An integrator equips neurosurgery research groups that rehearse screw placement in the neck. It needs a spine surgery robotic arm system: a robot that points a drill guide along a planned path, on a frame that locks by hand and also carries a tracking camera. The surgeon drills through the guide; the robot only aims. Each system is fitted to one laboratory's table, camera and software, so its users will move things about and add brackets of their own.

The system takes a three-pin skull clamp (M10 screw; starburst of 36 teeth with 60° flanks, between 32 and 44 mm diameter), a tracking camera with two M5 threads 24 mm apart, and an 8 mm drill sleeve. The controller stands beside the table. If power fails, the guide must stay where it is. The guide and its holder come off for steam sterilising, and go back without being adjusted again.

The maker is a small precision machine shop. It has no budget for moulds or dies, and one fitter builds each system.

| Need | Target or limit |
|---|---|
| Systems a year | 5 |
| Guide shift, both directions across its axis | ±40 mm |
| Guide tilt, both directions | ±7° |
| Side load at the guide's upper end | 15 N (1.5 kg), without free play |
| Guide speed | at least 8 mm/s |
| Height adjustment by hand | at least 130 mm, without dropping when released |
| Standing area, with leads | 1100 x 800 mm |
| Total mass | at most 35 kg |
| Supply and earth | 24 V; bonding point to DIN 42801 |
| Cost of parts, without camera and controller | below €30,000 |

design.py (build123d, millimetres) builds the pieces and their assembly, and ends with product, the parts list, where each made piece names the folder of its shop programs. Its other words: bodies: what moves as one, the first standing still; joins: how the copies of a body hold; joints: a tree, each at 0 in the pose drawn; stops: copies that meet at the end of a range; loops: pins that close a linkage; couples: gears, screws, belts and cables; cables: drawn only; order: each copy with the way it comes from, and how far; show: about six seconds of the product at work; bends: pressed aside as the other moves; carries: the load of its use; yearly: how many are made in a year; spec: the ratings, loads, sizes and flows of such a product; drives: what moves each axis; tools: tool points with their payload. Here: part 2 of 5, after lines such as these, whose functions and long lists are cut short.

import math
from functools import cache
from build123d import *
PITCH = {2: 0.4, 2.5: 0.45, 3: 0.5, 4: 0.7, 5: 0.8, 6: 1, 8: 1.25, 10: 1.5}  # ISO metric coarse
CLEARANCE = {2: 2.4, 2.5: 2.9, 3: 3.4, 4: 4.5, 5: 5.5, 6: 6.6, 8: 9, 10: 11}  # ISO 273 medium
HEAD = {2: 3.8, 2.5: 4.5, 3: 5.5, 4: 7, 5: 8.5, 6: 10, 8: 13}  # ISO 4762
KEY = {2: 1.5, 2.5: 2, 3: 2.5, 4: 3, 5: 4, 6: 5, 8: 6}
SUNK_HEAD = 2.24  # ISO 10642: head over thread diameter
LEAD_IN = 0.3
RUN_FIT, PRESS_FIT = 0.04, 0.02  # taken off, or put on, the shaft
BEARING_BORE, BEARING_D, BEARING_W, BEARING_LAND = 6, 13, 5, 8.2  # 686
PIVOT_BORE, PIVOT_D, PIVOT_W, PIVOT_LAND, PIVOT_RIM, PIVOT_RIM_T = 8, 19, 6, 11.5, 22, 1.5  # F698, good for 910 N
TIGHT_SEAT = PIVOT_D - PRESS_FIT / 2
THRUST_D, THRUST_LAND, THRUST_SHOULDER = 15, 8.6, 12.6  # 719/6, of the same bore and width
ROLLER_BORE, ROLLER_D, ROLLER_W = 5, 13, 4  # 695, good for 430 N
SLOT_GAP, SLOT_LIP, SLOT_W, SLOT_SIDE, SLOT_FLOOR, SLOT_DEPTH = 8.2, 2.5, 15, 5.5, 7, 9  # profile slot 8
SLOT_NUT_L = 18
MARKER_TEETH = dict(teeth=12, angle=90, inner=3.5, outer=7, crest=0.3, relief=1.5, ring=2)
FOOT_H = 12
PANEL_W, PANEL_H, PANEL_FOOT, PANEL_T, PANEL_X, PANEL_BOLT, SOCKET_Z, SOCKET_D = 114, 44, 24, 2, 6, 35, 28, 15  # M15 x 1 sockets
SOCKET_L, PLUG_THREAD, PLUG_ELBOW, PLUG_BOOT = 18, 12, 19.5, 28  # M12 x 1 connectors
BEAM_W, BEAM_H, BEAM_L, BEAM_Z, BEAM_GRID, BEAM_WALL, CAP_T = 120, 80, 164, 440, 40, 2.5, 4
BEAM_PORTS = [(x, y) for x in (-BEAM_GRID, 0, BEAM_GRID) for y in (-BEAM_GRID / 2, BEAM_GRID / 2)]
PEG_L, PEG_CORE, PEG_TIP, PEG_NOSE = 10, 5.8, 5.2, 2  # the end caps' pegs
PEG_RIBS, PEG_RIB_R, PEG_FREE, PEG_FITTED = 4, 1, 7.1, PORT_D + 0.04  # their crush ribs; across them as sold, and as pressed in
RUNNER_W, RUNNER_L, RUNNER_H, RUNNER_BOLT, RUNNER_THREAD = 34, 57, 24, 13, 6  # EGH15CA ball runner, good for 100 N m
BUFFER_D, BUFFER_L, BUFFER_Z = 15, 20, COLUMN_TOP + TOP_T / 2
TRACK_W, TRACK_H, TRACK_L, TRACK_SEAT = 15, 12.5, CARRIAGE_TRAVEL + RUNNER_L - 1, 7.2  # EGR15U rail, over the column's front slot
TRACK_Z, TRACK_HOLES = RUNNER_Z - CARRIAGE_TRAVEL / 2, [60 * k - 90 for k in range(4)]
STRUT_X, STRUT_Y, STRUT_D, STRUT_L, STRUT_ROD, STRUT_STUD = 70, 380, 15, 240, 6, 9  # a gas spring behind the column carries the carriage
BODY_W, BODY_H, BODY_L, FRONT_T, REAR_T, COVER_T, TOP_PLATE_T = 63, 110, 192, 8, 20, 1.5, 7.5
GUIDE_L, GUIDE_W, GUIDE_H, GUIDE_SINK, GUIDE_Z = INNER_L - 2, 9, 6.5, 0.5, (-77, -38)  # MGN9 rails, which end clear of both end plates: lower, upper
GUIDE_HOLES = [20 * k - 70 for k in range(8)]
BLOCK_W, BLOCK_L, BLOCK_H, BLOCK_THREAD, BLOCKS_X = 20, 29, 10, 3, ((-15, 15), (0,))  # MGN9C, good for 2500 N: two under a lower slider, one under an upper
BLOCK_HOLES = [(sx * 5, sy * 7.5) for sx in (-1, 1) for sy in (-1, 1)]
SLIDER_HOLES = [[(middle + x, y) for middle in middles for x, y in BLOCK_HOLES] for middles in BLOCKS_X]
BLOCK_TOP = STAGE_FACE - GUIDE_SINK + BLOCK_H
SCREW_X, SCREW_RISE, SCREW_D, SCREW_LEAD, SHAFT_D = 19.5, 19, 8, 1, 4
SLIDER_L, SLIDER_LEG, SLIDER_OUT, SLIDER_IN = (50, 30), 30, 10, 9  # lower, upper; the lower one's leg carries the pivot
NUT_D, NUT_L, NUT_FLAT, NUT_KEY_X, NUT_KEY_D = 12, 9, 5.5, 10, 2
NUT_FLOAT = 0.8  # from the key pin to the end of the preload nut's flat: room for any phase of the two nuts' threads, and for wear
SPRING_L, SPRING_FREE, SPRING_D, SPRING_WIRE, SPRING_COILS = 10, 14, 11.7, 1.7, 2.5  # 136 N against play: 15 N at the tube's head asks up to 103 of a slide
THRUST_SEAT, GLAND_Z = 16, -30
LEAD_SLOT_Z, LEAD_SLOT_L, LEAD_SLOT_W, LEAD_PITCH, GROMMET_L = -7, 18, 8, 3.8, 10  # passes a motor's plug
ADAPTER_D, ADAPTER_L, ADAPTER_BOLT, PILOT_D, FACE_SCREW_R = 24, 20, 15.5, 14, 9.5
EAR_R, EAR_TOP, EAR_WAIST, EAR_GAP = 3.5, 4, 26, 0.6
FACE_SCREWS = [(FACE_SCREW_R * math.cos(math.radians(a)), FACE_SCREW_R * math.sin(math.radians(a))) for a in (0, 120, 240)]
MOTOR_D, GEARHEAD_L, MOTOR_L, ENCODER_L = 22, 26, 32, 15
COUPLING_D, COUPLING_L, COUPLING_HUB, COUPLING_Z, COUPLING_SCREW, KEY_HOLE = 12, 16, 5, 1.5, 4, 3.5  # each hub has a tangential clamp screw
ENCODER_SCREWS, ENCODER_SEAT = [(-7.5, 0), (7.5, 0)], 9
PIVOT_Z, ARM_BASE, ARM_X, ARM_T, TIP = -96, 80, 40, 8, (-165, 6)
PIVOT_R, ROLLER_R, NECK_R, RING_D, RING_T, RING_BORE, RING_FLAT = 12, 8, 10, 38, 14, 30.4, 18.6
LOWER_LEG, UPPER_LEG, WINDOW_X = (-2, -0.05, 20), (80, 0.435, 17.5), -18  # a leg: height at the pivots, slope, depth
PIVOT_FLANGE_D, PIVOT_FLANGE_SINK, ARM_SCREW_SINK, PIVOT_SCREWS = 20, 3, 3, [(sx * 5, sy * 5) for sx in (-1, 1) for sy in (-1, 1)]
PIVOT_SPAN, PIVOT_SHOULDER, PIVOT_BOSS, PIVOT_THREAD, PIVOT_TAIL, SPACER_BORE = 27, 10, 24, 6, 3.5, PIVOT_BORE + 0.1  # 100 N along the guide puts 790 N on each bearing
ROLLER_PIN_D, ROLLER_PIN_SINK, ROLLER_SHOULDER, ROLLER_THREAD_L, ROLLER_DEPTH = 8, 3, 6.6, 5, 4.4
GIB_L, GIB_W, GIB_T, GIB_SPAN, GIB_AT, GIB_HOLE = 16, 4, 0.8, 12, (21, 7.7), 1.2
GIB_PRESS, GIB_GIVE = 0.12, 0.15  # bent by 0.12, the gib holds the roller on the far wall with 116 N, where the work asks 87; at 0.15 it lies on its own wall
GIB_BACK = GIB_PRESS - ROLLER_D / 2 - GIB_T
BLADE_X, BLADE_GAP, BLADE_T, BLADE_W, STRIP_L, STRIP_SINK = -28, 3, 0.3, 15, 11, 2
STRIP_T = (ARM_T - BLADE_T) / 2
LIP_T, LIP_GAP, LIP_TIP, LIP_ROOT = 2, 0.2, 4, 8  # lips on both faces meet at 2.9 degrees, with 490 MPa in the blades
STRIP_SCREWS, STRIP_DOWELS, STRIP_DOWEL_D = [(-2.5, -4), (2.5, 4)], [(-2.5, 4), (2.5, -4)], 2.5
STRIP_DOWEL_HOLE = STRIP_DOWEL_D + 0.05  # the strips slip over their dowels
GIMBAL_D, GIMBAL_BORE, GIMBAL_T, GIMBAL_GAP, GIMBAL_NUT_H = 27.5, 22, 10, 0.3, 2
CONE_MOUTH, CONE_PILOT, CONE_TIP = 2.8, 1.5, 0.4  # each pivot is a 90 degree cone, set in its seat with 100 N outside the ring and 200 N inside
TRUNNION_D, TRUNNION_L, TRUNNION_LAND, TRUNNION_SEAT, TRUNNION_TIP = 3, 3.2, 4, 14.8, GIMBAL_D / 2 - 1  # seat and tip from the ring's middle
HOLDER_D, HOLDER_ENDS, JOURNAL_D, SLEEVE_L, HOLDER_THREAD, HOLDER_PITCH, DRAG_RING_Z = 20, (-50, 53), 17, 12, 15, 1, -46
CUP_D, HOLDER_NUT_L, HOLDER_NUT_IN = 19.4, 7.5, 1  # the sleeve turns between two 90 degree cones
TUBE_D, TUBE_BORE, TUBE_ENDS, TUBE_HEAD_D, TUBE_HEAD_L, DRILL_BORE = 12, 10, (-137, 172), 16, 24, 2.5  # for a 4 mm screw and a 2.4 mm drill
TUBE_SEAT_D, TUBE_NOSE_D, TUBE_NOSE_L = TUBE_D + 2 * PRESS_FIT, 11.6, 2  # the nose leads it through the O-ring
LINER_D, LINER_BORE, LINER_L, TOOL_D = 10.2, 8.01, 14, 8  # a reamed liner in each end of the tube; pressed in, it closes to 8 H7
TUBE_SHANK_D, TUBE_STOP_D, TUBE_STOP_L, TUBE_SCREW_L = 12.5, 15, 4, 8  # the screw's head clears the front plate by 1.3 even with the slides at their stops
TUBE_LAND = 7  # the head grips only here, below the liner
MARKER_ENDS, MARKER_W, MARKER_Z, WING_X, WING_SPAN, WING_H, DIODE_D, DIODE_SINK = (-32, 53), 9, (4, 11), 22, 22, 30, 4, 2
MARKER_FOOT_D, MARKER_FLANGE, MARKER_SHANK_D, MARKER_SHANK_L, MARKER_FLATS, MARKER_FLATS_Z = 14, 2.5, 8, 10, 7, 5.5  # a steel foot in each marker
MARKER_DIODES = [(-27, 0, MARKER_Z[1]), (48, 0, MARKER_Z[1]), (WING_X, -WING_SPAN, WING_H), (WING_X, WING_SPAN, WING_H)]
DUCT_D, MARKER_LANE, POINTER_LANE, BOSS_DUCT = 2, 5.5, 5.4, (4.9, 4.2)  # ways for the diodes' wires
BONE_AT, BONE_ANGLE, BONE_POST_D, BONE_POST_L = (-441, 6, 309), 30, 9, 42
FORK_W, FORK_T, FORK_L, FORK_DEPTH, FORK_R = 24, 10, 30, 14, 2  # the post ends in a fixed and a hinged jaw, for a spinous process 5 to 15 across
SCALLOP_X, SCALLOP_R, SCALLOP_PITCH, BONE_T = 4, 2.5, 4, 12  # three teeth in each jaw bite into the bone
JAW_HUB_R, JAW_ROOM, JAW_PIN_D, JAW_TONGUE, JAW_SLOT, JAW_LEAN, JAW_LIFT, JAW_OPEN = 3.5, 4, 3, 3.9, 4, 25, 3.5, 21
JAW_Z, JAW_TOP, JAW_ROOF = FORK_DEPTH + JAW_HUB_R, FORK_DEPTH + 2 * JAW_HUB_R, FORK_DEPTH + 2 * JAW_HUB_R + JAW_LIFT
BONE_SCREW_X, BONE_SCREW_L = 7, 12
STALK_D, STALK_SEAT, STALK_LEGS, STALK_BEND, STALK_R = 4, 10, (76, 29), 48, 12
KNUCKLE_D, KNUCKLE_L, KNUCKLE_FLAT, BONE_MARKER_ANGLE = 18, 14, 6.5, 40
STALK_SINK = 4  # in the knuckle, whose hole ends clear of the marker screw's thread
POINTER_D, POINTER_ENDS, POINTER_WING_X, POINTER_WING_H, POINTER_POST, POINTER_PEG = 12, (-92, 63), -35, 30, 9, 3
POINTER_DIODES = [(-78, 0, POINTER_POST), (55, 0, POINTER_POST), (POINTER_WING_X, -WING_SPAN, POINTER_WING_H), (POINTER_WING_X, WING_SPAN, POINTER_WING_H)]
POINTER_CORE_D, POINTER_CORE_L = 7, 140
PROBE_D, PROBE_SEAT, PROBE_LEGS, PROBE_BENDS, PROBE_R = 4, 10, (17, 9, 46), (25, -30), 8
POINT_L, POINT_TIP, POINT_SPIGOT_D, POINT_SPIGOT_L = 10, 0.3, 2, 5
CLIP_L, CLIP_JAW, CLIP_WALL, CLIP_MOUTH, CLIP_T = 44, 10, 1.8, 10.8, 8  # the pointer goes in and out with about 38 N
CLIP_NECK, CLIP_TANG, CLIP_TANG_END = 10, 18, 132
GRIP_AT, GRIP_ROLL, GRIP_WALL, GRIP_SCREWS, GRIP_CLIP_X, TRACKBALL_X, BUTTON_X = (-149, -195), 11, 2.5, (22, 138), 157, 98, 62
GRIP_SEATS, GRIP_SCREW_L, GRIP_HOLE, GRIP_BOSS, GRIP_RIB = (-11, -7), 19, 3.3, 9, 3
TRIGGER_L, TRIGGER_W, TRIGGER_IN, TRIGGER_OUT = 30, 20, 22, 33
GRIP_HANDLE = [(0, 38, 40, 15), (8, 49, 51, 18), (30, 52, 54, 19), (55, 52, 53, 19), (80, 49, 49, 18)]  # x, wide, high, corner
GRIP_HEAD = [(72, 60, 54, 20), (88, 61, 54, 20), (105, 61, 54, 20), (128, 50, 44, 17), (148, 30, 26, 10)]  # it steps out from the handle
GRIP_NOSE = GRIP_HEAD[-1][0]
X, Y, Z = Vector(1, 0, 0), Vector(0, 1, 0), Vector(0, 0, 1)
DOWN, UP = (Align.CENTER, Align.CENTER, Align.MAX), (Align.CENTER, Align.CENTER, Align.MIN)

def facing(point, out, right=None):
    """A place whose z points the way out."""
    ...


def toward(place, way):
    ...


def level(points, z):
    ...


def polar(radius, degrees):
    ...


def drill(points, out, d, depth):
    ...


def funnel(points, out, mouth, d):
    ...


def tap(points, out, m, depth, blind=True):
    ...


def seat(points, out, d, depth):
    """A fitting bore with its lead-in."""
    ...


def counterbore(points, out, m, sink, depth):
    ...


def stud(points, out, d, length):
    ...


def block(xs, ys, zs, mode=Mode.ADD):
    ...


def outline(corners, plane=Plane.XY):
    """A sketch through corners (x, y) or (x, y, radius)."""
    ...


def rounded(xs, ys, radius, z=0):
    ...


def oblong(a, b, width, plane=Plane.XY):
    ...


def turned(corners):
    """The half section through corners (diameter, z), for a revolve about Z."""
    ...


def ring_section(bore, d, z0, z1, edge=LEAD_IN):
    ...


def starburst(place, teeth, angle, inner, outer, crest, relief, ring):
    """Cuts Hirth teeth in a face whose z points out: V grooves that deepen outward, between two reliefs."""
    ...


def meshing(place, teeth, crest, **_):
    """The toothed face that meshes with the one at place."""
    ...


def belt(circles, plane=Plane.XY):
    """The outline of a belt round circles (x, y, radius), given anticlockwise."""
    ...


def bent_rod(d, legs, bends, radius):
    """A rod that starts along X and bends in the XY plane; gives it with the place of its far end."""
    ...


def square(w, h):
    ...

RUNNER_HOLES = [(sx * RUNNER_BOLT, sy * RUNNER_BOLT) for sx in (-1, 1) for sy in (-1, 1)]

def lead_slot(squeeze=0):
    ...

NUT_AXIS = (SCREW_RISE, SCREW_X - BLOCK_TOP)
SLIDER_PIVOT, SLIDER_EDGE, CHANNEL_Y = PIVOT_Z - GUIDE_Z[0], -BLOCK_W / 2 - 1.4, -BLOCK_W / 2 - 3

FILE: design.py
def slider_features(k, top):
    """What both sliders have; the origin is the middle of the face on the rail blocks."""
    ends = (-SLIDER_L[k] / 2, SLIDER_L[k] / 2)
    block(ends, (SLIDER_EDGE, top), (0, SLIDER_OUT))
    block(ends, (BLOCK_W / 2, top), (-SLIDER_IN, 0))
    counterbore(level(SLIDER_HOLES[k], SLIDER_OUT), Z, 3, 4.5, SLIDER_OUT)
    seat([(ends[1], *NUT_AXIS)], X, NUT_D, ends[1] + SPRING_L / 2 + NUT_L)
    drill([(ends[1], *NUT_AXIS)], X, SCREW_D + 1, SLIDER_L[k])
    drill([(NUT_KEY_X, SCREW_RISE - NUT_FLAT - NUT_KEY_D / 2, SLIDER_OUT)], Z, NUT_KEY_D, SLIDER_OUT + SLIDER_IN)


def make_lower_slider():
    """Its boss reaches in under the stage plate, so that the arm's two bearings stand far apart in one bore."""
    leg, low, boss = SLIDER_LEG / 2, SLIDER_PIVOT - PIVOT_BOSS / 2 - 1, SLIDER_OUT - PIVOT_SPAN + PIVOT_RIM_T
    half = [(leg, low, 3), (leg, SLIDER_EDGE, 6.5), (SLIDER_L[0] / 2, SLIDER_EDGE), (SLIDER_L[0] / 2, 0)]
    with BuildPart() as slider:
        extrude(outline(half + [(-c[0], *c[1:]) for c in half[::-1]]), SLIDER_OUT)
        extrude(outline([(-leg, low, 3), (leg, low, 3), (leg, CHANNEL_Y), (-leg, CHANNEL_Y)]), -SLIDER_IN)
        stud([(0, SLIDER_PIVOT, -SLIDER_IN)], -Z, PIVOT_BOSS, -SLIDER_IN - boss)
        slider_features(0, SCREW_RISE + 7.6)
        drill([(0, SLIDER_PIVOT, SLIDER_OUT)], Z, PIVOT_RIM + 0.5, PIVOT_RIM_T)
        seat([(0, SLIDER_PIVOT, SLIDER_OUT - PIVOT_RIM_T)], Z, TIGHT_SEAT, PIVOT_SPAN)
        funnel([(0, SLIDER_PIVOT, boss)], -Z, TIGHT_SEAT + 2 * LEAD_IN, TIGHT_SEAT)
    return slider.part


GIB_SCREWS = [(GIB_AT[0] + side * GIB_SPAN / 2, GIB_AT[1]) for side in (-1, 1)]


def make_upper_slider():
    """The arm's roller runs between one wall of the slot and the gib. It goes in on the bench, where the gib is set, and stays in when the arm comes off."""
    top, floor = SCREW_RISE + 10.5, GIB_AT[0] - GIB_L / 2 - 1.6
    with BuildPart() as slider:
        slider_features(1, top)
        extrude(rounded((GIB_BACK - GIB_GIVE, ROLLER_D / 2), (floor, top + 3), 1.6, SLIDER_OUT), -ROLLER_DEPTH, mode=Mode.SUBTRACT)
        tap([(-SLIDER_L[1] / 2, y, z) for y, z in GIB_SCREWS], -X, 2.5, SLIDER_L[1] / 2, blind=False)
    return slider.part


def make_roller_gib():
    """A leaf spring that the roller keeps on the points of two set screws."""
    with BuildPart() as gib:
        extrude(rounded((-GIB_L / 2, GIB_L / 2), (-GIB_W / 2, GIB_W / 2), 0.5), GIB_T)
        drill([(side * GIB_SPAN / 2, 0, GIB_T) for side in (-1, 1)], Z, GIB_HOLE, GIB_T)
    return gib.part


def make_drive_nut():  # M8 x 1
    with BuildPart() as nut:
        revolve(ring_section(SCREW_D, NUT_D + 3 * PRESS_FIT, 0, NUT_L), Axis.Z)
    return nut.part


def make_preload_nut():  # M8 x 1; its flat slides on a key pin
    with BuildPart() as nut:
        revolve(ring_section(SCREW_D, NUT_D - RUN_FIT, 0, NUT_L), Axis.Z)
        block((-NUT_D, NUT_D), (-NUT_D, 0.05 - NUT_FLAT), (NUT_KEY_X - NUT_KEY_D / 2 - SPRING_L / 2 - NUT_FLOAT, NUT_L), Mode.SUBTRACT)
    return nut.part


def make_nut_spring():
    with BuildPart() as spring:
        Cylinder(SPRING_D / 2, SPRING_L, align=UP)
        drill([(0, 0, 0)], -Z, SPRING_D - 2 * SPRING_WIRE, SPRING_L)
    return spring.part


def adapter_blank():
    """As turned, before its flange is milled to two ears."""
    spigot, nose, flange = THRUST_D - RUN_FIT, 2 * BEARING_W - THRUST_SEAT, 2 * (ADAPTER_BOLT + EAR_R) + 1
    with BuildPart() as blank:
        revolve(turned([(THRUST_SHOULDER, nose), (spigot - 0.6, nose), (spigot, nose + 0.3), (spigot, EAR_GAP), (flange, EAR_GAP), (flange, EAR_TOP), (ADAPTER_D, EAR_TOP), (ADAPTER_D, ADAPTER_L - 0.5), (ADAPTER_D - 1, ADAPTER_L),
                        (PILOT_D + 0.6, ADAPTER_L), (PILOT_D, ADAPTER_L - 0.3), (PILOT_D, ADAPTER_L - 3), (THRUST_SHOULDER, ADAPTER_L - 3)]), Axis.Z)
    return blank.part


def make_motor_adapter():
    """Comes off from outside with its motor. The ears stand clear of the rear plate, so that the spigot clamps the thrust bearings even when both are 0.25 narrow."""
    waist = (0, 0, EAR_WAIST / 2)
    with BuildPart() as adapter:
        add(adapter_blank())
        extrude(belt([(0, -ADAPTER_BOLT, EAR_R), waist, (0, ADAPTER_BOLT, EAR_R), waist]), 2 * ADAPTER_L, both=True, mode=Mode.INTERSECT)
        drill(level(FACE_SCREWS, EAR_GAP), -Z, CLEARANCE[2], ADAPTER_L)
        drill(level(FACE_SCREWS, EAR_GAP), -Z, HEAD[2] + 0.2, 3 - EAR_GAP)
        drill([(0, side * ADAPTER_BOLT, EAR_TOP) for side in (-1, 1)], Z, CLEARANCE[3], EAR_TOP)
        drill([(-EAR_WAIST / 2, COUPLING_SCREW, COUPLING_Z + COUPLING_HUB / 2)], -X, KEY_HOLE, EAR_WAIST / 2)  # in line with the coupling's clamp screw
    return adapter.part


# ================================================================ robot arms
def leg_at(leg, x, across=0):
    return x, leg[0] + leg[1] * x + across * leg[2] / 2


def arm_features():
    """The open triangle with its ring; the origin is the lower pivot, in the middle of the plate."""
    with BuildSketch() as plate:
        add(belt([(0, 0, PIVOT_R), (0, ARM_BASE, ROLLER_R), (*TIP, NECK_R)]))
        with Locations(TIP):
            Circle(RING_D / 2)
        fillet([v for v in plate.vertices() if TIP[0] < v.X < TIP[0] + RING_D / 2 - 0.1], 6.5)
    extrude(plate.sketch, ARM_T / 2, both=True)
    point = (leg_at(LOWER_LEG, 0, 1)[1] - leg_at(UPPER_LEG, 0, -1)[1]) / (UPPER_LEG[1] - LOWER_LEG[1])
    window = [(*leg_at(LOWER_LEG, point, 1), 4.5), (*leg_at(LOWER_LEG, WINDOW_X, 1), 4.5), (*leg_at(UPPER_LEG, WINDOW_X, -1), 4.5)]
    extrude(outline(window), ARM_T, both=True, mode=Mode.SUBTRACT)
    with Locations(TIP):
        Cylinder(RING_D / 2, RING_T)
    with BuildSketch(Plane(Location(TIP))) as bore:
        Circle(RING_BORE / 2)
        with Locations((TRUNNION_SEAT, 0)):
            Rectangle(RING_D, RING_D, align=(Align.MIN, Align.CENTER), mode=Mode.SUBTRACT)
        fillet(bore.vertices(), 4.5)
    extrude(bore.sketch, RING_T, both=True, mode=Mode.SUBTRACT)
    block((TIP[0] - RING_D, TIP[0] - RING_FLAT), (-RING_D, RING_D), (-RING_T, RING_T), Mode.SUBTRACT)  # the lock nut's seat
    keyhole = TIP[0] + RING_D / 2
    extrude(oblong((keyhole + 1.5, TIP[1]), (keyhole + 11, TIP[1]), 5), RING_T, both=True, mode=Mode.SUBTRACT)  # a worn trunnion is levered out from here
    drill([(keyhole + 12, TIP[1], ARM_T / 2)], Z, 8, ARM_T)
    tap([(TIP[0] - RING_FLAT, TIP[1], 0)], -X, 4, RING_D / 2, blind=False)
    drill([(*TIP, 0)], -X, TRUNNION_D, RING_D / 2 + 1.5)


def flatted_bore(d, across, place):
    with BuildSketch(Plane(place)) as bore:
        Circle(d / 2)
        Rectangle(across, d + 2, mode=Mode.INTERSECT)
        fillet(bore.vertices(), 4.5)
    return bore.sketch


def pivot_holes(inward):
    face = inward * ARM_T / 2
    seat([(0, 0, face)], inward * Z, PIVOT_FLANGE_D, PIVOT_FLANGE_SINK)
    seat([(0, ARM_BASE, face)], inward * Z, ROLLER_PIN_D, ROLLER_PIN_SINK)
    counterbore(level([*PIVOT_SCREWS, (0, ARM_BASE)], -face), -inward * Z, 3, ARM_SCREW_SINK, ARM_T)


def strip_middle(leg, side):
    return leg_at(leg, BLADE_X + side * (BLADE_GAP + STRIP_L) / 2)


def strip_holes(holes, leg, middle=(0, 0)):
    return [(middle[0] + x, middle[1] + y + leg[1] * x) for x, y in holes]


def blade_seats(side):
    """Cuts the arm at the blades and keeps that side: -1 the tip, 1 the root. The lips on the inner face stop the tip when it is pushed inward."""
    block((BLADE_X + side * LIP_GAP / 2, -side * 300), (-50, 150), (-RING_T, RING_T), Mode.SUBTRACT)
    block((BLADE_X, BLADE_X + side * BLADE_GAP / 2), (-50, 150), (LIP_T - ARM_T / 2, RING_T), Mode.SUBTRACT)
    block((BLADE_X, BLADE_X + side * (BLADE_GAP / 2 + STRIP_L + 0.3)), (-50, 150), (-BLADE_T / 2, RING_T), Mode.SUBTRACT)
    for leg in (LOWER_LEG, UPPER_LEG):
        tap(level(strip_holes(STRIP_SCREWS, leg, strip_middle(leg, side)), 0), Z, 2, ARM_T / 2, blind=False)
        drill(level(strip_holes(STRIP_DOWELS, leg, strip_middle(leg, side)), 0), Z, STRIP_DOWEL_D, ARM_T / 2)


def make_rigid_arm():
    with BuildPart() as arm:
        arm_features()
        pivot_holes(1)
    return arm.part


def make_flexible_arm():
    with BuildPart() as arm:
        arm_features()
        blade_seats(-1)
    return arm.part


def make_flexible_arm_root():
    with BuildPart() as root:
        arm_features()
        blade_seats(1)
        pivot_holes(-1)
    return root.part


def slanted_strip(leg, length, lip=()):
    corners = [(x, y + leg[1] * x, 1) for x, y in square(length, BLADE_W)]
    return outline([*corners[:2], *lip, *corners[2:]])


def blade(leg):
    """Its reamed holes set the arm's two halves by their dowels."""
    with BuildPart() as sheet:
        extrude(slanted_strip(leg, BLADE_GAP + 2 * STRIP_L), BLADE_T)
        for x in (-(BLADE_GAP + STRIP_L) / 2, (BLADE_GAP + STRIP_L) / 2):
            drill(level(strip_holes(STRIP_SCREWS, leg, (x, leg[1] * x)), BLADE_T), Z, CLEARANCE[2], BLADE_T)
            drill(level(strip_holes(STRIP_DOWELS, leg, (x, leg[1] * x)), BLADE_T), Z, STRIP_DOWEL_D, BLADE_T)
    return sheet.part


def clamp_strip(leg):
    """Lies flush in the arm, located by the dowels. Its lip meets that of the strip opposite when the tip is pulled outward."""
    edge, tip, middle = STRIP_L / 2, (STRIP_L + BLADE_GAP - LIP_GAP) / 2, leg[1] * (STRIP_L + BLADE_GAP) / 2
    root = leg[1] * edge
    with BuildPart() as strip:
        extrude(slanted_strip(leg, STRIP_L, [(edge, root - LIP_ROOT / 2, 3.5), (tip, middle - LIP_TIP / 2), (tip, middle + LIP_TIP / 2), (edge, root + LIP_ROOT / 2, 3.5)]), STRIP_T)
        block((edge, tip), (-BLADE_W, BLADE_W), (0, STRIP_T - LIP_T), Mode.SUBTRACT)
        counterbore(level(strip_holes(STRIP_SCREWS, leg), STRIP_T), Z, 2, STRIP_SINK, STRIP_T)
        drill(level(strip_holes(STRIP_DOWELS, leg), STRIP_T), Z, STRIP_DOWEL_HOLE, STRIP_T)
    return strip.part


def make_lower_blade():
    return blade(LOWER_LEG)


def make_upper_blade():
    return blade(UPPER_LEG)


def make_lower_strip():
    return clamp_strip(LOWER_LEG)


def make_upper_strip():
    return clamp_strip(UPPER_LEG)


def make_pivot_pin():
    """z = 0 bears on the outer bearing; a nut clamps the pair on its spacer."""
    flange, top = PIVOT_FLANGE_D - RUN_FIT, ARM_X - ARM_T / 2 + PIVOT_FLANGE_SINK - BLOCK_TOP - SLIDER_OUT
    m, end, relief, shoulder = PIVOT_THREAD, -PIVOT_SPAN - PIVOT_TAIL, 0.1 - PIVOT_SPAN, 1.7 - PIVOT_SPAN
    with BuildPart() as pin:
        revolve(turned([(0, end), (m - 1.2, end), (m, end + 0.6), (m, relief), (m - 1.4, relief), (m - 1.4, shoulder), (PIVOT_BORE - 0.6, shoulder), (PIVOT_BORE, shoulder + 0.3), (PIVOT_BORE, 0),
                        (PIVOT_SHOULDER, 0), (PIVOT_SHOULDER, top - 4), (flange, top - 4), (flange, top - 0.3), (flange - 0.6, top), (0, top)]), Axis.Z)
        tap(level(PIVOT_SCREWS, top), Z, 3, 4, blind=False)
    return pin.part


def make_pivot_spacer():  # between the inner rings, faced at assembly to leave no play
    with BuildPart() as spacer:
        revolve(ring_section(SPACER_BORE, PIVOT_SHOULDER, 0, PIVOT_SPAN - 2 * PIVOT_W, 0.1), Axis.Z)
    return spacer.part


ROLLER_FACE = BLOCK_TOP + SLIDER_OUT - 0.2 - (ARM_X - ARM_T / 2)


def make_roller_pin():
    """z = 0 is the arm's inner face. A screw from outside draws its head onto the floor of a seat in the arm."""
    d, end, top = ROLLER_PIN_D - RUN_FIT, ROLLER_FACE - ROLLER_W, ROLLER_PIN_SINK
    with BuildPart() as pin:
        revolve(turned([(0, end), (ROLLER_BORE - 0.6, end), (ROLLER_BORE, end + 0.3), (ROLLER_BORE, ROLLER_FACE), (ROLLER_SHOULDER, ROLLER_FACE), (ROLLER_SHOULDER, ROLLER_FACE + 0.6), (d, ROLLER_FACE + 1.3),
                        (d, top - 0.3), (d - 0.6, top), (0, top)]), Axis.Z)
        tap([(0, 0, top)], Z, 3, ROLLER_THREAD_L)
    return pin.part


# ================================================================ guide
def cone_seats(middle, way, across, depth=1.5):
    """Two opposed seats for cone points."""
    for side in (-1, 1):
        point = Vector(middle) + way * side * across / 2
        drill([point], side * way, CONE_PILOT, depth)
        funnel([point], side * way, CONE_MOUTH, CONE_PILOT)


def make_gimbal_ring():
    with BuildPart() as ring:
        Cylinder(GIMBAL_D / 2, GIMBAL_T)
        extrude(flatted_bore(GIMBAL_BORE, HOLDER_D + 2 * GIMBAL_GAP, Rot(0, 0, 90)), GIMBAL_T, both=True, mode=Mode.SUBTRACT)
        cone_seats((0, 0, 0), X, GIMBAL_D)
        tap([(0, GIMBAL_D / 2, 0)], Y, 3, GIMBAL_D, blind=False)
    return ring.part


def make_trunnion(to_grind=0):
    """The fixed rear pivot of a gimbal. z = 0 is its shoulder; it is pressed home from inside the ring, by a ram through the front screw's hole."""
    d, tip, apex = TRUNNION_D + PRESS_FIT + 2 * to_grind, TRUNNION_TIP - TRUNNION_SEAT, (GIMBAL_D - CONE_MOUTH) / 2 - TRUNNION_SEAT
    with BuildPart() as pin:
        revolve(turned([(0, tip), (2 * (tip - apex), tip), (TRUNNION_LAND, apex + TRUNNION_LAND / 2), (TRUNNION_LAND, 0), (d, 0), (d, TRUNNION_L - 0.4), (d - 0.4, TRUNNION_L), (0, TRUNNION_L)]), Axis.Z)
    return pin.part


SLEEVE_ENDS = (ARM_X - SLEEVE_L / 2, ARM_X + SLEEVE_L / 2)
HOLDER_THREAD_Z = SLEEVE_ENDS[1] - 0.4

def make_guide_holder():
    """With the two front pivot screws backed off it slides out of the arms for the autoclave, gimbals and all.
    On each of these screws two nuts are jammed and bonded at the works: run home on this shoulder, it has its preload again."""
    (low, high), journal, relief = HOLDER_ENDS, JOURNAL_D - 0.2, HOLDER_THREAD_Z - 1.6
    cone = [(d, SLEEVE_ENDS[0] + (CUP_D - d) / 2) for d in (HOLDER_D, journal)]
    groove = [(TUBE_D, DRAG_RING_Z + 1.1), (14.4, DRAG_RING_Z + 1.1), (14.4, DRAG_RING_Z - 1.1), (TUBE_D, DRAG_RING_Z - 1.1)]  # O-ring 11.5 x 1.5
    with BuildPart() as holder:
        revolve(turned([(TUBE_D + 0.6, low), (HOLDER_D - 2, low), (HOLDER_D, low + 1), *cone, (journal, relief), (13.7, relief), (13.7, HOLDER_THREAD_Z), (HOLDER_THREAD, HOLDER_THREAD_Z),
                        (HOLDER_THREAD, high - 0.6), (HOLDER_THREAD - 1.2, high), (TUBE_D + 0.6, high), (TUBE_D, high - 0.3), *groove, (TUBE_D, low + 0.3)]), Axis.Z)
        cone_seats((0, 0, -ARM_X), Y, HOLDER_D)
        tap([(HOLDER_D / 2, 0, 0)], X, 4, HOLDER_D / 2, blind=False)  # for the screw that locks the tube
    return holder.part


def make_gimbal_sleeve():
    """The holder turns in it when the two arms swing by different angles."""
    end, cup = SLEEVE_L / 2, (SLEEVE_L - CUP_D + JOURNAL_D) / 2
    with BuildPart() as sleeve:
        revolve(turned([(CUP_D, -end), (HOLDER_D, -end), (HOLDER_D, end), (CUP_D, end), (JOURNAL_D, cup), (JOURNAL_D, -cup)]), Axis.Z)
        cone_seats((0, 0, 0), Y, HOLDER_D, 3)
    return sleeve.part


def make_holder_nut():  # M15 x 1
    """Its cone is run up until the sleeve turns without play, and locked there."""
    nose, top = CUP_D - 2 * HOLDER_NUT_IN, HOLDER_NUT_L
    with BuildPart() as nut:
        revolve(turned([(HOLDER_THREAD + 0.4, 0), (nose, 0), (HOLDER_D, (HOLDER_D - nose) / 2), (HOLDER_D, top - 0.2), (HOLDER_D - 0.4, top), (HOLDER_THREAD + 0.4, top), (HOLDER_THREAD, top - 0.2), (HOLDER_THREAD, 0.2)]), Axis.Z)
        for side in (-1, 1):  # spanner flats
            block((-HOLDER_D, HOLDER_D), (side * 9, side * HOLDER_D), (top - 3, top), Mode.SUBTRACT)
    return nut.part


TUBE_SHANK = (HOLDER_ENDS[1] + TUBE_STOP_L, TUBE_ENDS[1] - TUBE_HEAD_L)


def make_guide_tube():
    """Its liners guide an 8 mm sleeve or screwdriver. The stop and the head are pressed up to the ends of its thicker shank."""
    (low, high), (start, end), d = TUBE_ENDS, TUBE_SHANK, TUBE_D - RUN_FIT
    with BuildPart() as tube:
        revolve(turned([(TUBE_BORE, low), (TUBE_NOSE_D, low), (d, low + TUBE_NOSE_L), (d, HOLDER_ENDS[1]), (TUBE_SEAT_D, HOLDER_ENDS[1] + 0.5), (TUBE_SEAT_D, start), (TUBE_SHANK_D, start), (TUBE_SHANK_D, end),
                        (TUBE_SEAT_D, end), (TUBE_SEAT_D, end + TUBE_LAND), (d, end + TUBE_LAND + 0.5), (d, high), (TUBE_BORE, high)]), Axis.Z)
        drill([(0, 0, low)], -Z, LINER_D, LINER_L)
        drill([(0, 0, high)], Z, LINER_D, LINER_L)
    return tube.part


def make_tube_liner():
    with BuildPart() as liner:
        revolve(ring_section(LINER_BORE, LINER_D + PRESS_FIT, -LINER_L, 0, 0.2), Axis.Z)
    return liner.part


def make_tube_stop():
    """Meets the holder when the tube's nose is at the bone."""
    with BuildPart() as stop:
        revolve(ring_section(TUBE_D, TUBE_STOP_D, 0, TUBE_STOP_L, 0.1), Axis.Z)
    return stop.part


def make_tube_head():
    with BuildPart() as head:
        revolve(ring_section(TUBE_D, TUBE_HEAD_D, -TUBE_HEAD_L, 0, 0.5), Axis.Z)
    return head.part


# ================================================================ markers, pointer and hand controller
def wings(x, root, height):
    """Two arms that rise in a V, each with a flat tip for a diode."""
    half = [(0, root - 3.5), (3, root - 3.5), (WING_SPAN + 4, height - 5), (WING_SPAN + 4, height), (WING_SPAN - 4, height), (2, root + 3.5), (0, root + 3.5)]
    corners = half[1:-1] + [(-y, z) for y, z in half[-2:0:-1]]
    extrude(outline(corners, Plane.YZ.offset(x)), 4, both=True)


def diode_pockets(points, lane):
    """Seats for the diodes, with ducts down to the groove."""
    drill(points, Z, DIODE_D + 0.2, DIODE_SINK)
    for x, y, z in points:
        rise = Vector(0, y, z - DIODE_SINK - lane)
        stretch = rise * (1 + 1 / rise.length)
        drill([Vector(x, 0, lane) + stretch], rise, DUCT_D, stretch.length)


def make_marker():
    """z = 0 is the toothed face that it stands on. The diodes' wires are potted in the groove under the bar."""
    with BuildPart() as marker:
        extrude(rounded(MARKER_ENDS, (-MARKER_W / 2, MARKER_W / 2), 4, MARKER_Z[0]), MARKER_Z[1] - MARKER_Z[0])
        wings(WING_X, sum(MARKER_Z) / 2 + 0.5, WING_H)
        stud([(0, 0, MARKER_FLANGE)], Z, MARKER_FOOT_D, MARKER_Z[1] - MARKER_FLANGE)
        block((MARKER_ENDS[0] + 3, MARKER_ENDS[1]), (-1.4, 1.4), (0, MARKER_Z[0] + 3), Mode.SUBTRACT)
        drill([(0, 0, 0)], -Z, MARKER_FOOT_D - 2.4, MARKER_FLATS_Z + 0.2)  # the wires' way round the foot
        with BuildSketch() as socket:
            Circle(MARKER_SHANK_D / 2 + 0.1)
            Rectangle(MARKER_FOOT_D, MARKER_FLATS + 0.2, mode=Mode.INTERSECT)
        extrude(socket.sketch, MARKER_Z[1], mode=Mode.SUBTRACT)
        block((MARKER_DIODES[1][0] - 1.4, MARKER_ENDS[1]), (-1.4, 1.4), (0, MARKER_Z[1] - DIODE_SINK), Mode.SUBTRACT)  # the lead's way to the rear diode
        block((WING_X - 5, WING_X + 5), (-3, 3), (0, MARKER_LANE + 3.5), Mode.SUBTRACT)
        diode_pockets(MARKER_DIODES, MARKER_LANE)
    return marker.part


FOOT_SEAT = meshing(Location(), **MARKER_TEETH)


def marker_foot_blank():
    """As turned."""
    low, top = FOOT_SEAT.position.Z, MARKER_SHANK_L
    with BuildPart() as blank:
        revolve(turned([(CLEARANCE[4], low), (MARKER_FOOT_D, low), (MARKER_FOOT_D, MARKER_FLANGE), (MARKER_SHANK_D, MARKER_FLANGE), (MARKER_SHANK_D, top - LEAD_IN), (MARKER_SHANK_D - 2 * LEAD_IN, top), (CLEARANCE[4], top)]), Axis.Z)
    return blank.part


def make_marker_foot():
    """Bonded in the marker. Its teeth centre and clock the marker, and the screw bears on steel alone."""
    with BuildPart() as foot:
        add(marker_foot_blank())
        for side in (-1, 1):
            block((-MARKER_FOOT_D, MARKER_FOOT_D), (side * MARKER_FLATS / 2, side * MARKER_FOOT_D), (MARKER_FLATS_Z, MARKER_SHANK_L), Mode.SUBTRACT)
        starburst(FOOT_SEAT, **MARKER_TEETH)
    return foot.part


def jaw_teeth(side):
    drill([(side * SCALLOP_X, FORK_T / 2, FORK_DEPTH - SCALLOP_R - k * SCALLOP_PITCH) for k in range(4)], Y, 2 * SCALLOP_R, FORK_T)


def make_bone_post():
    """The fixed jaw, with a tongue for the hinged one. The screw is turned from above, beside the stalk; it goes in from below before the jaw is pinned, and its thread ends short of the top, so it can't come out."""
    a, lean = FORK_W / 2, math.radians(JAW_LEAN)
    tongue = lambda z: JAW_HUB_R / math.cos(lean) - (z - JAW_Z) * math.tan(lean)
    with BuildPart() as post:
        extrude(outline([(-a, 0, FORK_R), (-SCALLOP_X, 0), (-SCALLOP_X, FORK_DEPTH), (tongue(FORK_DEPTH), FORK_DEPTH, JAW_HUB_R), (tongue(JAW_ROOF), JAW_ROOF, SCALLOP_R), (a, JAW_ROOF), (a, FORK_L), (-a, FORK_L, 6)], Plane.XZ),
                FORK_T / 2, both=True)
        for side in (-1, 1):
            cheek = outline([(-JAW_ROOM, 0), (a, 0), (a, JAW_ROOF), (-JAW_ROOM, JAW_ROOF, SCALLOP_R)], Plane.XZ.offset(side * JAW_TONGUE / 2))
            extrude(cheek, side * FORK_T, mode=Mode.SUBTRACT)
        extrude(oblong((0, 0), (BONE_SCREW_X, 0), BONE_POST_D, Plane.XY.offset(FORK_L)), BONE_POST_L - FORK_L)
        jaw_teeth(-1)
        drill([(0, FORK_T / 2, JAW_Z)], Y, JAW_PIN_D + 0.1, FORK_T)
        drill([(0, 0, BONE_POST_L)], Z, STALK_D + 0.1, STALK_SEAT + 1)
        tap([(BONE_SCREW_X, 0, JAW_ROOF)], -Z, 5, BONE_SCREW_L, blind=False)
        drill([(BONE_SCREW_X, 0, JAW_ROOF)], -Z, 5 - PITCH[5], BONE_POST_L)
    return post.part


def make_bone_jaw():
    """A bell crank: the screw presses its back down, and its teeth close with half that force."""
    a = FORK_W / 2
    with BuildPart() as jaw:
        extrude(outline([(SCALLOP_X, 0), (a, 0, FORK_R), (a, JAW_TOP, FORK_R), (0, JAW_TOP), (0, FORK_DEPTH), (SCALLOP_X, FORK_DEPTH)], Plane.XZ), FORK_T / 2, both=True)
        stud([(0, -FORK_T / 2, JAW_Z)], Y, 2 * JAW_HUB_R, FORK_T)
        jaw_teeth(1)
        block((-JAW_ROOM, JAW_ROOM), (-JAW_SLOT / 2, JAW_SLOT / 2), (0, JAW_ROOF), Mode.SUBTRACT)
        drill([(0, FORK_T / 2, JAW_Z)], Y, JAW_PIN_D, FORK_T)
    return jaw.part


def make_marker_stalk():
    return bent_rod(STALK_D, STALK_LEGS, [STALK_BEND], STALK_R)[0]


STALK_ENTRY = BONE_ANGLE - STALK_BEND + BONE_MARKER_ANGLE
KNUCKLE_SEAT = facing((0, KNUCKLE_FLAT, 0), Y, X)


def make_marker_knuckle():
    """Joins the stalk to the marker, whose foot stands in the teeth on its flat."""
    with BuildPart() as knuckle:
        revolve(ring_section(0, KNUCKLE_D, -KNUCKLE_L / 2, KNUCKLE_L / 2, 1), Axis.Z)
        block((-KNUCKLE_D, KNUCKLE_D), (KNUCKLE_FLAT, KNUCKLE_D), (-KNUCKLE_L, KNUCKLE_L), Mode.SUBTRACT)
        tap([KNUCKLE_SEAT.position], Y, 4, 9.5)
        starburst(KNUCKLE_SEAT, **MARKER_TEETH)
        drill([polar(KNUCKLE_D / 2, -STALK_ENTRY)], polar(1, -STALK_ENTRY), STALK_D + 0.1, STALK_SINK + 0.5)
    return knuckle.part


def make_pointer_bar():
    with BuildPart() as bar:
        stud([(POINTER_ENDS[0], 0, 0)], X, POINTER_D, POINTER_ENDS[1] - POINTER_ENDS[0])
        stud([(x, y, 0) for x, y, _ in POINTER_DIODES[:2]], Z, 8, POINTER_POST)
        for (x, y, _), way in zip(POINTER_DIODES, (1, -1)):  # each post stands on a pad
            extrude(oblong((x, y), (x + way * 8, y), 7), POINTER_D / 2 + 0.8)
        wings(POINTER_WING_X, POINTER_D / 2 + 0.5, POINTER_WING_H)
        drill([(POINTER_ENDS[0], 0, 0)], -X, POINTER_CORE_D + 0.2, POINTER_CORE_L + 0.5)
        block((POINTER_DIODES[0][0], POINTER_DIODES[1][0]), (-1.2, 1.2), (POINTER_LANE - 0.8, POINTER_POST - DIODE_SINK + 0.2), Mode.SUBTRACT)  # potted wires
        drill([(POINTER_ENDS[1], 0, 0)], X, 5, 20)  # the lead's way to the rear diode
        drill([POINTER_DIODES[1]], Z, 3.2, POINTER_POST)
        drill([(0, -POINTER_D / 2, 0)], -Y, POINTER_PEG + 0.2, POINTER_D / 2)
        diode_pockets(POINTER_DIODES, POINTER_LANE)
    return bar.part


def make_pointer_core():
    """Bonded in the bar, it carries the tip: a newton across the point moves it 0.1."""
    with BuildPart() as core:
        Cylinder(POINTER_CORE_D / 2, POINTER_CORE_L, align=UP)
        drill([(0, 0, 0)], -Z, PROBE_D + 0.1, PROBE_SEAT + 0.5)
    return core.part


PROBE_ROD, PROBE_END = bent_rod(PROBE_D, PROBE_LEGS, PROBE_BENDS, PROBE_R)


def make_pointer_tip():
    with BuildPart() as tip:
        add(PROBE_ROD)
        drill([PROBE_END.position], toward(PROBE_END, X), POINT_SPIGOT_D + 0.05, POINT_SPIGOT_L + 0.5)
    return tip.part


def make_pointer_point():  # a piece of its own, as the cranked tip can't be turned
    with BuildPart() as point:
        revolve(turned([(0, -POINT_SPIGOT_L), (POINT_SPIGOT_D, -POINT_SPIGOT_L), (POINT_SPIGOT_D, 0), (PROBE_D, 0), (PROBE_D, 1), (POINT_TIP, POINT_L), (0, POINT_L)]), Axis.Z)
    return point.part


def make_pointer_clip():
    """Two pairs of open jaws on the controller's nose, with a peg that keys the bar, and a flat tang that the front screw clamps between the shells.
    The origin is on the bar's axis, and y points away from the controller."""
    nose, lip = GRIP_NOSE - GRIP_CLIP_X, CLIP_MOUTH / 2
    inside = nose - GRIP_WALL - 0.2
    with BuildPart() as clip:
        for side in (-1, 1):
            stud([(side * CLIP_L / 2, 0, 0)], -side * X, POINTER_D + 2 * CLIP_WALL, CLIP_JAW)
        for wide, ys in ((CLIP_L, (nose, -5)), (CLIP_NECK, (inside, nose)), (CLIP_TANG, (CLIP_TANG_END - GRIP_CLIP_X, inside))):
            block((-wide / 2, wide / 2), ys, (-CLIP_T / 2, CLIP_T / 2))
        drill([(0, GRIP_SCREWS[1] - GRIP_CLIP_X, CLIP_T / 2)], Z, GRIP_HOLE, CLIP_T)
        drill([(CLIP_L / 2, 0, 0)], X, POINTER_D - 2 * RUN_FIT, CLIP_L)
        extrude(outline([(0, -lip), (3.2, -lip), (9, -lip - 3), (9, lip + 3), (3.2, lip), (0, lip)], Plane.YZ), CLIP_L, both=True, mode=Mode.SUBTRACT)
        stud([(0, nose, 0)], Y, POINTER_PEG, 5)
    return clip.part


@cache
def grip_body(wall):
    """The hand controller's skin, or with a wall its inside."""
    with BuildPart() as body:
        for rows in (GRIP_HANDLE, GRIP_HEAD):
            for k, (x, wide, high, corner) in enumerate(rows):
                with BuildSketch(Plane.YZ.offset(x + wall * ((k == 0) - (k == len(rows) - 1)))):
                    RectangleRounded(wide - 2 * wall, high - 2 * wall, corner - wall)
            loft()
    return body.part


@cache
def grip_room():
    """The inside, less the screw bosses, the rib that clamps the clip's tang, and the beds of cell and radio."""
    with BuildPart() as room:
        add(grip_body(GRIP_WALL))
        drill([(x, 0, 40) for x in GRIP_SCREWS], Z, GRIP_BOSS, 80)
        block((GRIP_SCREWS[1] - GRIP_RIB / 2, GRIP_SCREWS[1] + GRIP_RIB / 2), (-40, 40), (-40, 40), Mode.SUBTRACT)
        for xs in ((32, 70), (80, 114)):
            block(xs, (-8, 8), (-40, -20), Mode.SUBTRACT)
    return room.part


def trigger_face(play):
    with BuildSketch(Plane.XZ.offset(TRIGGER_IN)) as face:
        with Locations((TRACKBALL_X, 0)):
            RectangleRounded(TRIGGER_L + 2 * play, TRIGGER_W + 2 * play, 4 + play)
    return face.sketch


def grip_half(side):
    add(grip_body(0))
    extrude(oblong((-16, 0), (-9, 0), 4, Plane.YZ), 1.5, both=True)  # the rib on its butt
    add(grip_room(), mode=Mode.SUBTRACT)
    block((-10, 160), (-40, 40), (0, -side * 40), Mode.SUBTRACT)
    for wide, end in ((CLIP_NECK, GRIP_CLIP_X), (CLIP_TANG, GRIP_NOSE - GRIP_WALL)):
        block((CLIP_TANG_END, end), (-wide / 2 - 0.2, wide / 2 + 0.2), (-CLIP_T / 2, CLIP_T / 2), Mode.SUBTRACT)
    extrude(trigger_face(0.2), TRIGGER_OUT - TRIGGER_IN, mode=Mode.SUBTRACT)


def make_controller_top():
    with BuildPart() as shell:
        grip_half(1)
        drill([(x, 0, z) for x, z in zip(GRIP_SCREWS, GRIP_SEATS)], -Z, 2.4, GRIP_SCREW_L + 2)
        stud([(TRACKBALL_X, 0, 18)], Z, 30, 10.5)
        drill([(TRACKBALL_X, 0, 30)], Z, 25.4, 20)
        stud([(BUTTON_X, 0, 22)], Z, 16, 5.5)
        drill([(BUTTON_X, 0, 30)], Z, 12.3, 20)
    return shell.part


def make_controller_bottom():
    with BuildPart() as shell:
        grip_half(-1)
        drill([(x, 0, 0) for x in GRIP_SCREWS], Z, GRIP_HOLE, 30)
        drill([(x, 0, z) for x, z in zip(GRIP_SCREWS, GRIP_SEATS)], Z, 6.2, 30)
    return shell.part


# ================================================================ bought parts
def key_socket(across, top, depth):
    with BuildSketch(Plane.XY.offset(top)) as socket:
        RegularPolygon(across / 2, 6, major_radius=False)
    extrude(socket.sketch, -depth, mode=Mode.SUBTRACT)


def shank(m, length):
    tip = min(0.12 * m, 0.6)
    return [(0, -length), (m - 2 * tip, -length), (m, tip - length)]


@cache
def cap_screw(m, length):  # ISO 4762
    with BuildPart() as screw:
        revolve(turned([*shank(m, length), (m, 0), (HEAD[m], 0), (HEAD[m], 0.9 * m), (0.9 * HEAD[m], m), (0, m)]), Axis.Z)
        key_socket(KEY[m], m, 0.55 * m)
    return screw.part


@cache
def button_screw(m, length):  # ISO 7380
    d, h = 1.9 * m, 0.55 * m
    with BuildPart() as screw:
        revolve(turned([*shank(m, length), (m, 0), (d, 0), (d, 0.15 * h), (0.8 * d, 0.65 * h), (0.45 * d, h), (0, h)]), Axis.Z)
        key_socket(0.65 * m, h, 0.6 * h)
    return screw.part


@cache
def sunk_screw(m, length):  # ISO 10642
    with BuildPart() as screw:
        revolve(turned([*shank(m, length), (m, -(SUNK_HEAD - 1) * m / 2), (SUNK_HEAD * m, 0), (0, 0)]), Axis.Z)
        key_socket(0.65 * m, 0, 0.44 * m)
    return screw.part


def set_screw(m, length):  # ISO 4026
    with BuildPart() as screw:
        revolve(turned([*shank(m, length), (m, 0), (0, 0)]), Axis.Z)
        key_socket(m / 2, 0, 0.4 * length)
    return screw.part


@cache
def cone_screw(m, length):  # ISO 4027
    """z = 0 is the apex of its cone."""
    top = length + CONE_TIP / 2
    with BuildPart() as screw:
        revolve(turned([(0, CONE_TIP / 2), (CONE_TIP, CONE_TIP / 2), (m, m / 2), (m, top), (0, top)]), Axis.Z)
        key_socket(m / 2, top, m / 2)
    return screw.part


def thumb_screw(m, length):  # DIN 653
    with BuildPart() as screw:
        revolve(turned([*shank(m, length), (m, 0), (4 * m - 0.8, 0), (4 * m, 0.4), (4 * m, 3.1), (4 * m - 0.8, 3.5), (0, 3.5)]), Axis.Z)
    return screw.part


def tapping_screw(d, length):
    with BuildPart() as screw:
        revolve(turned([(0, -length), (0.6, -length), (d, 0.8 * d - length), (d, 0), (1.9 * d, 0), (1.9 * d, 1.4), (1.25 * d, 2.4), (0, 2.4)]), Axis.Z)
    return screw.part


def hexagon(across, z0, z1):
    with BuildSketch(Plane.XY.offset(z0)) as flats:
        RegularPolygon(across / 2, 6, major_radius=False)
    extrude(flats.sketch, z1 - z0)


def hexagon_nut(m, across, height):  # ISO 4032, ISO 4035
    edge = min(0.2 * height, 0.8)
    with BuildPart() as nut:
        hexagon(across, 0, height)
        revolve(turned([(m, 0), (across, 0), (1.16 * across, edge), (1.16 * across, height - edge), (across, height), (m, height)]), Axis.Z, mode=Mode.INTERSECT)
    return nut.part


def dowel(d, length):  # ISO 2338
    with BuildPart() as pin:
        revolve(ring_section(0, d, 0, length, d / 10), Axis.Z)
    return pin.part


@cache
def plain_ring(bore, d, length):
    with BuildPart() as ring:
        Cylinder(d / 2, length, align=UP)
        drill([(0, 0, 0)], -Z, bore, length)
    return ring.part


def flanged_ring():  # F698
    with BuildPart() as ring:
        revolve(turned([(PIVOT_LAND + 0.4, 0), (PIVOT_RIM, 0), (PIVOT_RIM, -PIVOT_RIM_T), (PIVOT_D, -PIVOT_RIM_T), (PIVOT_D, 0.3 - PIVOT_W), (PIVOT_D - 0.6, -PIVOT_W), (PIVOT_LAND + 0.4, -PIVOT_W)]), Axis.Z)
    return ring.part


def o_ring(bore, cord):
    with BuildPart() as ring:
        Torus((bore + cord) / 2, cord / 2)
    return ring.part


def cable_gland():  # M12 x 1.5
    with BuildPart() as gland:
        revolve(turned([(6.5, -8), (12, -8), (12, 5.5), (16.7, 5.5), (16.7, 16), (15.9, 17), (12, 22), (6.5, 22)]), Axis.Z)
        hexagon(15, 0, 3.5)
        drill([(0, 0, 22)], Z, 6.5, 30)
    return gland.part


@cache
def slot_nut(m=6):
    """z = 0 is the profile's face; it bears under the slot's lips."""
    half = [(7, -SLOT_LIP), (7, -SLOT_SIDE), (4, 0.6 - SLOT_DEPTH)]
    with BuildPart() as nut:
        extrude(outline(half + [(-y, z) for y, z in half[::-1]], Plane.YZ), SLOT_NUT_L / 2, both=True)
        drill([(0, 0, 0)], Z, m, SLOT_DEPTH)
    return nut.part


def rubber_foot():
    with BuildPart() as foot:
        revolve(turned([(0, -8), (6, -8), (6, 0), (26, 0), (22, FOOT_H, 2), (0, FOOT_H)]), Axis.Z)
    return foot.part


def rubber_buffer():
    with BuildPart() as buffer:
        revolve(turned([(0, -8), (6, -8), (6, 0), (BUFFER_D, 0), (BUFFER_D, BUFFER_L, 1), (0, BUFFER_L)]), Axis.Z)
    return buffer.part


@cache
def panel_socket():
    """Takes a lead's plug from behind the panel, and the cabinet's cable from the front."""
    with BuildPart() as socket:
        revolve(turned([(0, -SOCKET_L), (SOCKET_D, -SOCKET_L), (SOCKET_D, 0), (18, 0), (17, 3), (0, 3)]), Axis.Z)
        drill([(0, 0, 3)], Z, PLUG_THREAD, 8.5)
        drill([(0, 0, -SOCKET_L)], -Z, PLUG_THREAD, 8.5)
    return socket.part


@cache
def elbow_plug():
    """z = 0 bears on the socket; the lead leaves along x."""
    with BuildPart() as plug:
        revolve(turned([(0, -7.5), (PLUG_THREAD, -7.5), (PLUG_THREAD, 0), (SOCKET_D, 0), (SOCKET_D, 10), (13, 10), (13, PLUG_ELBOW + 7, 3), (0, PLUG_ELBOW + 7)]), Axis.Z)
        with Locations(facing((0, 0, PLUG_ELBOW), X)):
            Cone(6, 4, PLUG_BOOT, align=UP)
    return plug.part


def earth_pin():  # DIN 42801
    with BuildPart() as pin:
        revolve(turned([*shank(6, 10), (6, 20, 1), (0, 20)]), Axis.Z)
        hexagon(10, 0, 5)
    return pin.part


def column_track():  # EGR15U
    with BuildPart() as rail:
        block((-TRACK_W / 2, TRACK_W / 2), (-TRACK_L / 2, TRACK_L / 2), (0, TRACK_H))
        for side in (-1, 1):
            block((side * (TRACK_W / 2 - 1.5), side * TRACK_W), (-TRACK_L, TRACK_L), (5.5, 9), Mode.SUBTRACT)
        counterbore([(0, y, TRACK_H) for y in TRACK_HOLES], Z, 4, TRACK_H - TRACK_SEAT, TRACK_H)
    return rail.part


def column_runner():  # EGH15CA
    with BuildPart() as runner:
        ys = (-RUNNER_L / 2, RUNNER_L / 2)
        block((-RUNNER_W / 2, RUNNER_W / 2), ys, (4.5, RUNNER_H))
        block((-TRACK_W / 2 - 0.03, TRACK_W / 2 + 0.03), ys, (0, TRACK_H + 0.1), Mode.SUBTRACT)
        for side in (-1, 1):
            block((side * (TRACK_W / 2 - 1.47), side * (TRACK_W / 2 + 1)), ys, (5.53, 8.97))
        drill(level(RUNNER_HOLES, RUNNER_H), Z, 4, RUNNER_THREAD)
    return runner.part


def strut_cylinder():
    """z = 0 is the shoulder of its stud."""
    with BuildPart() as cylinder:
        revolve(turned([(0, STRUT_STUD), (6, STRUT_STUD), (6, 0), (STRUT_D, 0, 1.5), (STRUT_D, -STRUT_L, 1.5), (0, -STRUT_L)]), Axis.Z)
        drill([(0, 0, -STRUT_L)], -Z, STRUT_ROD + 0.06, STRUT_L - 10)
    return cylinder.part


def strut_rod():
    """z = 0 is the shoulder of its stud."""
    with BuildPart() as rod:
        revolve(turned([*shank(6, STRUT_STUD), (6, 0), (STRUT_ROD, STRUT_L - 10), (0, STRUT_L - 10)]), Axis.Z)
        hexagon(10, 0, 4)
    return rod.part


def cap_peg():
    """Its core has room in the screw port. Only the ribs grip, and they crush where the port lies off its place."""
    with BuildPart() as peg:
        with BuildSketch():
            Circle(PEG_CORE / 2)
            with PolarLocations(PEG_FREE / 2 - PEG_RIB_R, PEG_RIBS):
                RegularPolygon(PEG_RIB_R, 3)
        extrude(amount=-PEG_L)
        revolve(turned([(0, 0), (PEG_FITTED, 0), (PEG_FITTED, PEG_NOSE - PEG_L), (PEG_TIP, -PEG_L), (0, -PEG_L)]), Axis.Z, mode=Mode.INTERSECT)
    return peg.part


def beam_cap(x0, x1):
    peg = cap_peg()
    with BuildPart() as cap:
        extrude(rounded((x0 + 0.1, x1 - 0.1), (-BEAM_H / 2, BEAM_H / 2), 2), CAP_T)
        with Locations(*[(x, y) for x, y in BEAM_PORTS if x0 < x < x1]):
            add(peg)
    return cap.part


LEAD_LANES = [LEAD_PITCH * k for k in (-0.5, -1.5, 0.5, 1.5)]


def split_grommet():
    with BuildPart() as grommet:
        extrude(lead_slot(0.4), GROMMET_L)
        drill([(x, LEAD_SLOT_Z, 0) for x in LEAD_LANES], -Z, 3.1, GROMMET_L)
    return grommet.part


@cache
def guide_rail():  # MGN9
    with BuildPart() as rail:
        block((-GUIDE_L / 2, GUIDE_L / 2), (-GUIDE_W / 2, GUIDE_W / 2), (0, GUIDE_H))
        for side in (-1, 1):
            block((-GUIDE_L / 2, GUIDE_L / 2), (side * (GUIDE_W / 2 - 0.6), side * GUIDE_W), (3.8, 5.2), Mode.SUBTRACT)
        counterbore([(x, 0, GUIDE_H) for x in GUIDE_HOLES], Z, 3, 3.5, GUIDE_H)
    return rail.part


@cache
def guide_block():  # MGN9C
    with BuildPart() as carriage:
        xs = (-BLOCK_L / 2, BLOCK_L / 2)
        block(xs, (-BLOCK_W / 2, BLOCK_W / 2), (2, BLOCK_H))
        block(xs, (-GUIDE_W / 2 - 0.03, GUIDE_W / 2 + 0.03), (0, GUIDE_H + 0.1), Mode.SUBTRACT)
        for side in (-1, 1):
            block(xs, (side * (GUIDE_W / 2 - 0.57), side * (GUIDE_W / 2 + 1)), (3.83, 5.17))
        drill(level(BLOCK_HOLES, BLOCK_H), Z, 3, BLOCK_THREAD)
    return carriage.part


THRUST_Y = BODY_L - THRUST_SEAT
LOCKNUT_Y = THRUST_Y + 2 * BEARING_W


def lead_screw():
    """z counts from the body's front face."""
    start, end = FRONT_T - BEARING_W + 0.3, BODY_L + 8.5
    with BuildPart() as screw:
        revolve(turned([(0, start), (BEARING_BORE - 0.6, start), (BEARING_BORE, start + 0.3), (BEARING_BORE, FRONT_T), (SCREW_D, FRONT_T), (SCREW_D, THRUST_Y), (BEARING_BORE, THRUST_Y), (BEARING_BORE, LOCKNUT_Y - 1),
                        (5, LOCKNUT_Y - 1), (5, LOCKNUT_Y + 4), (SHAFT_D, LOCKNUT_Y + 4), (SHAFT_D, end - 0.3), (SHAFT_D - 0.6, end), (0, end)]), Axis.Z)
    return screw.part


def bellows_coupling():
    folds, far = [c for z in (5.5, 7.5, 9.5) for c in ((9, z - 0.5), (11, z), (11, z + 1))], COUPLING_L - COUPLING_HUB
    heads = [(-1, COUPLING_SCREW, z + COUPLING_HUB / 2) for z in (0, far)]
    with BuildPart() as coupling:
        revolve(turned([(SHAFT_D, 0), (COUPLING_D, 0), (COUPLING_D, COUPLING_HUB), *folds, (9, far), (COUPLING_D, far), (COUPLING_D, COUPLING_L), (SHAFT_D, COUPLING_L)]), Axis.Z)
        for zs in ((0, COUPLING_HUB - 0.5), (far + 0.5, COUPLING_L)):
            block((-0.2, 0.2), (0, COUPLING_D), zs, Mode.SUBTRACT)
        drill(heads, X, 3.3, COUPLING_D)
        stud(heads, -X, 3, 1.4)
        with BuildSketch(*[Plane(facing(head, -X)).offset(0.4) for head in heads]):
            RegularPolygon(0.75, 6, major_radius=False)
        extrude(amount=1, mode=Mode.SUBTRACT)
    return coupling.part


def gearhead():
    with BuildPart() as head:
        revolve(turned([(SHAFT_D + 0.06, -2), (PILOT_D - RUN_FIT, -2), (PILOT_D - RUN_FIT, 0), (MOTOR_D, 0), (MOTOR_D, GEARHEAD_L - 0.4), (MOTOR_D - 0.8, GEARHEAD_L), (0, GEARHEAD_L), (0, 10), (SHAFT_D + 0.06, 10)]), Axis.Z)
        drill(level(FACE_SCREWS, 0), -Z, 2, 4)
    return head.part


ENCODER_Z = GEARHEAD_L + MOTOR_L


def motor():
    with BuildPart() as can:
        revolve(ring_section(0, MOTOR_D, GEARHEAD_L, ENCODER_Z, 0.5), Axis.Z)
        stud([(0, 0, ENCODER_Z)], Z, 2, ENCODER_SEAT)
        drill(level(ENCODER_SCREWS, ENCODER_Z), Z, 2, 4)
    return can.part


def motor_shaft():
    with BuildPart() as shaft:
        revolve(ring_section(0, SHAFT_D, -10.5, 9.95), Axis.Z)
    return shaft.part


def encoder_holes():
    drill([(0, 0, ENCODER_Z)], -Z, 2.04, ENCODER_SEAT + 1)
    counterbore(level(ENCODER_SCREWS, ENCODER_Z + ENCODER_L), Z, 2, ENCODER_L - ENCODER_SEAT, ENCODER_L)


def round_encoder():
    with BuildPart() as encoder:
        revolve(turned([(0, ENCODER_Z), (26, ENCODER_Z), (26, ENCODER_Z + ENCODER_L, 3), (0, ENCODER_Z + ENCODER_L)]), Axis.Z)
        encoder_holes()
    return encoder.part


def box_encoder():
    with BuildPart() as encoder:
        extrude(outline([(-14, -14, 13), (14, -14, 13), (14, 24, 2), (-14, 24, 2)], Plane.XY.offset(ENCODER_Z)), ENCODER_L)
        block((-9, 9), (14, 23), (ENCODER_Z - 22, ENCODER_Z))  # plug housing
        encoder_holes()
    return encoder.part
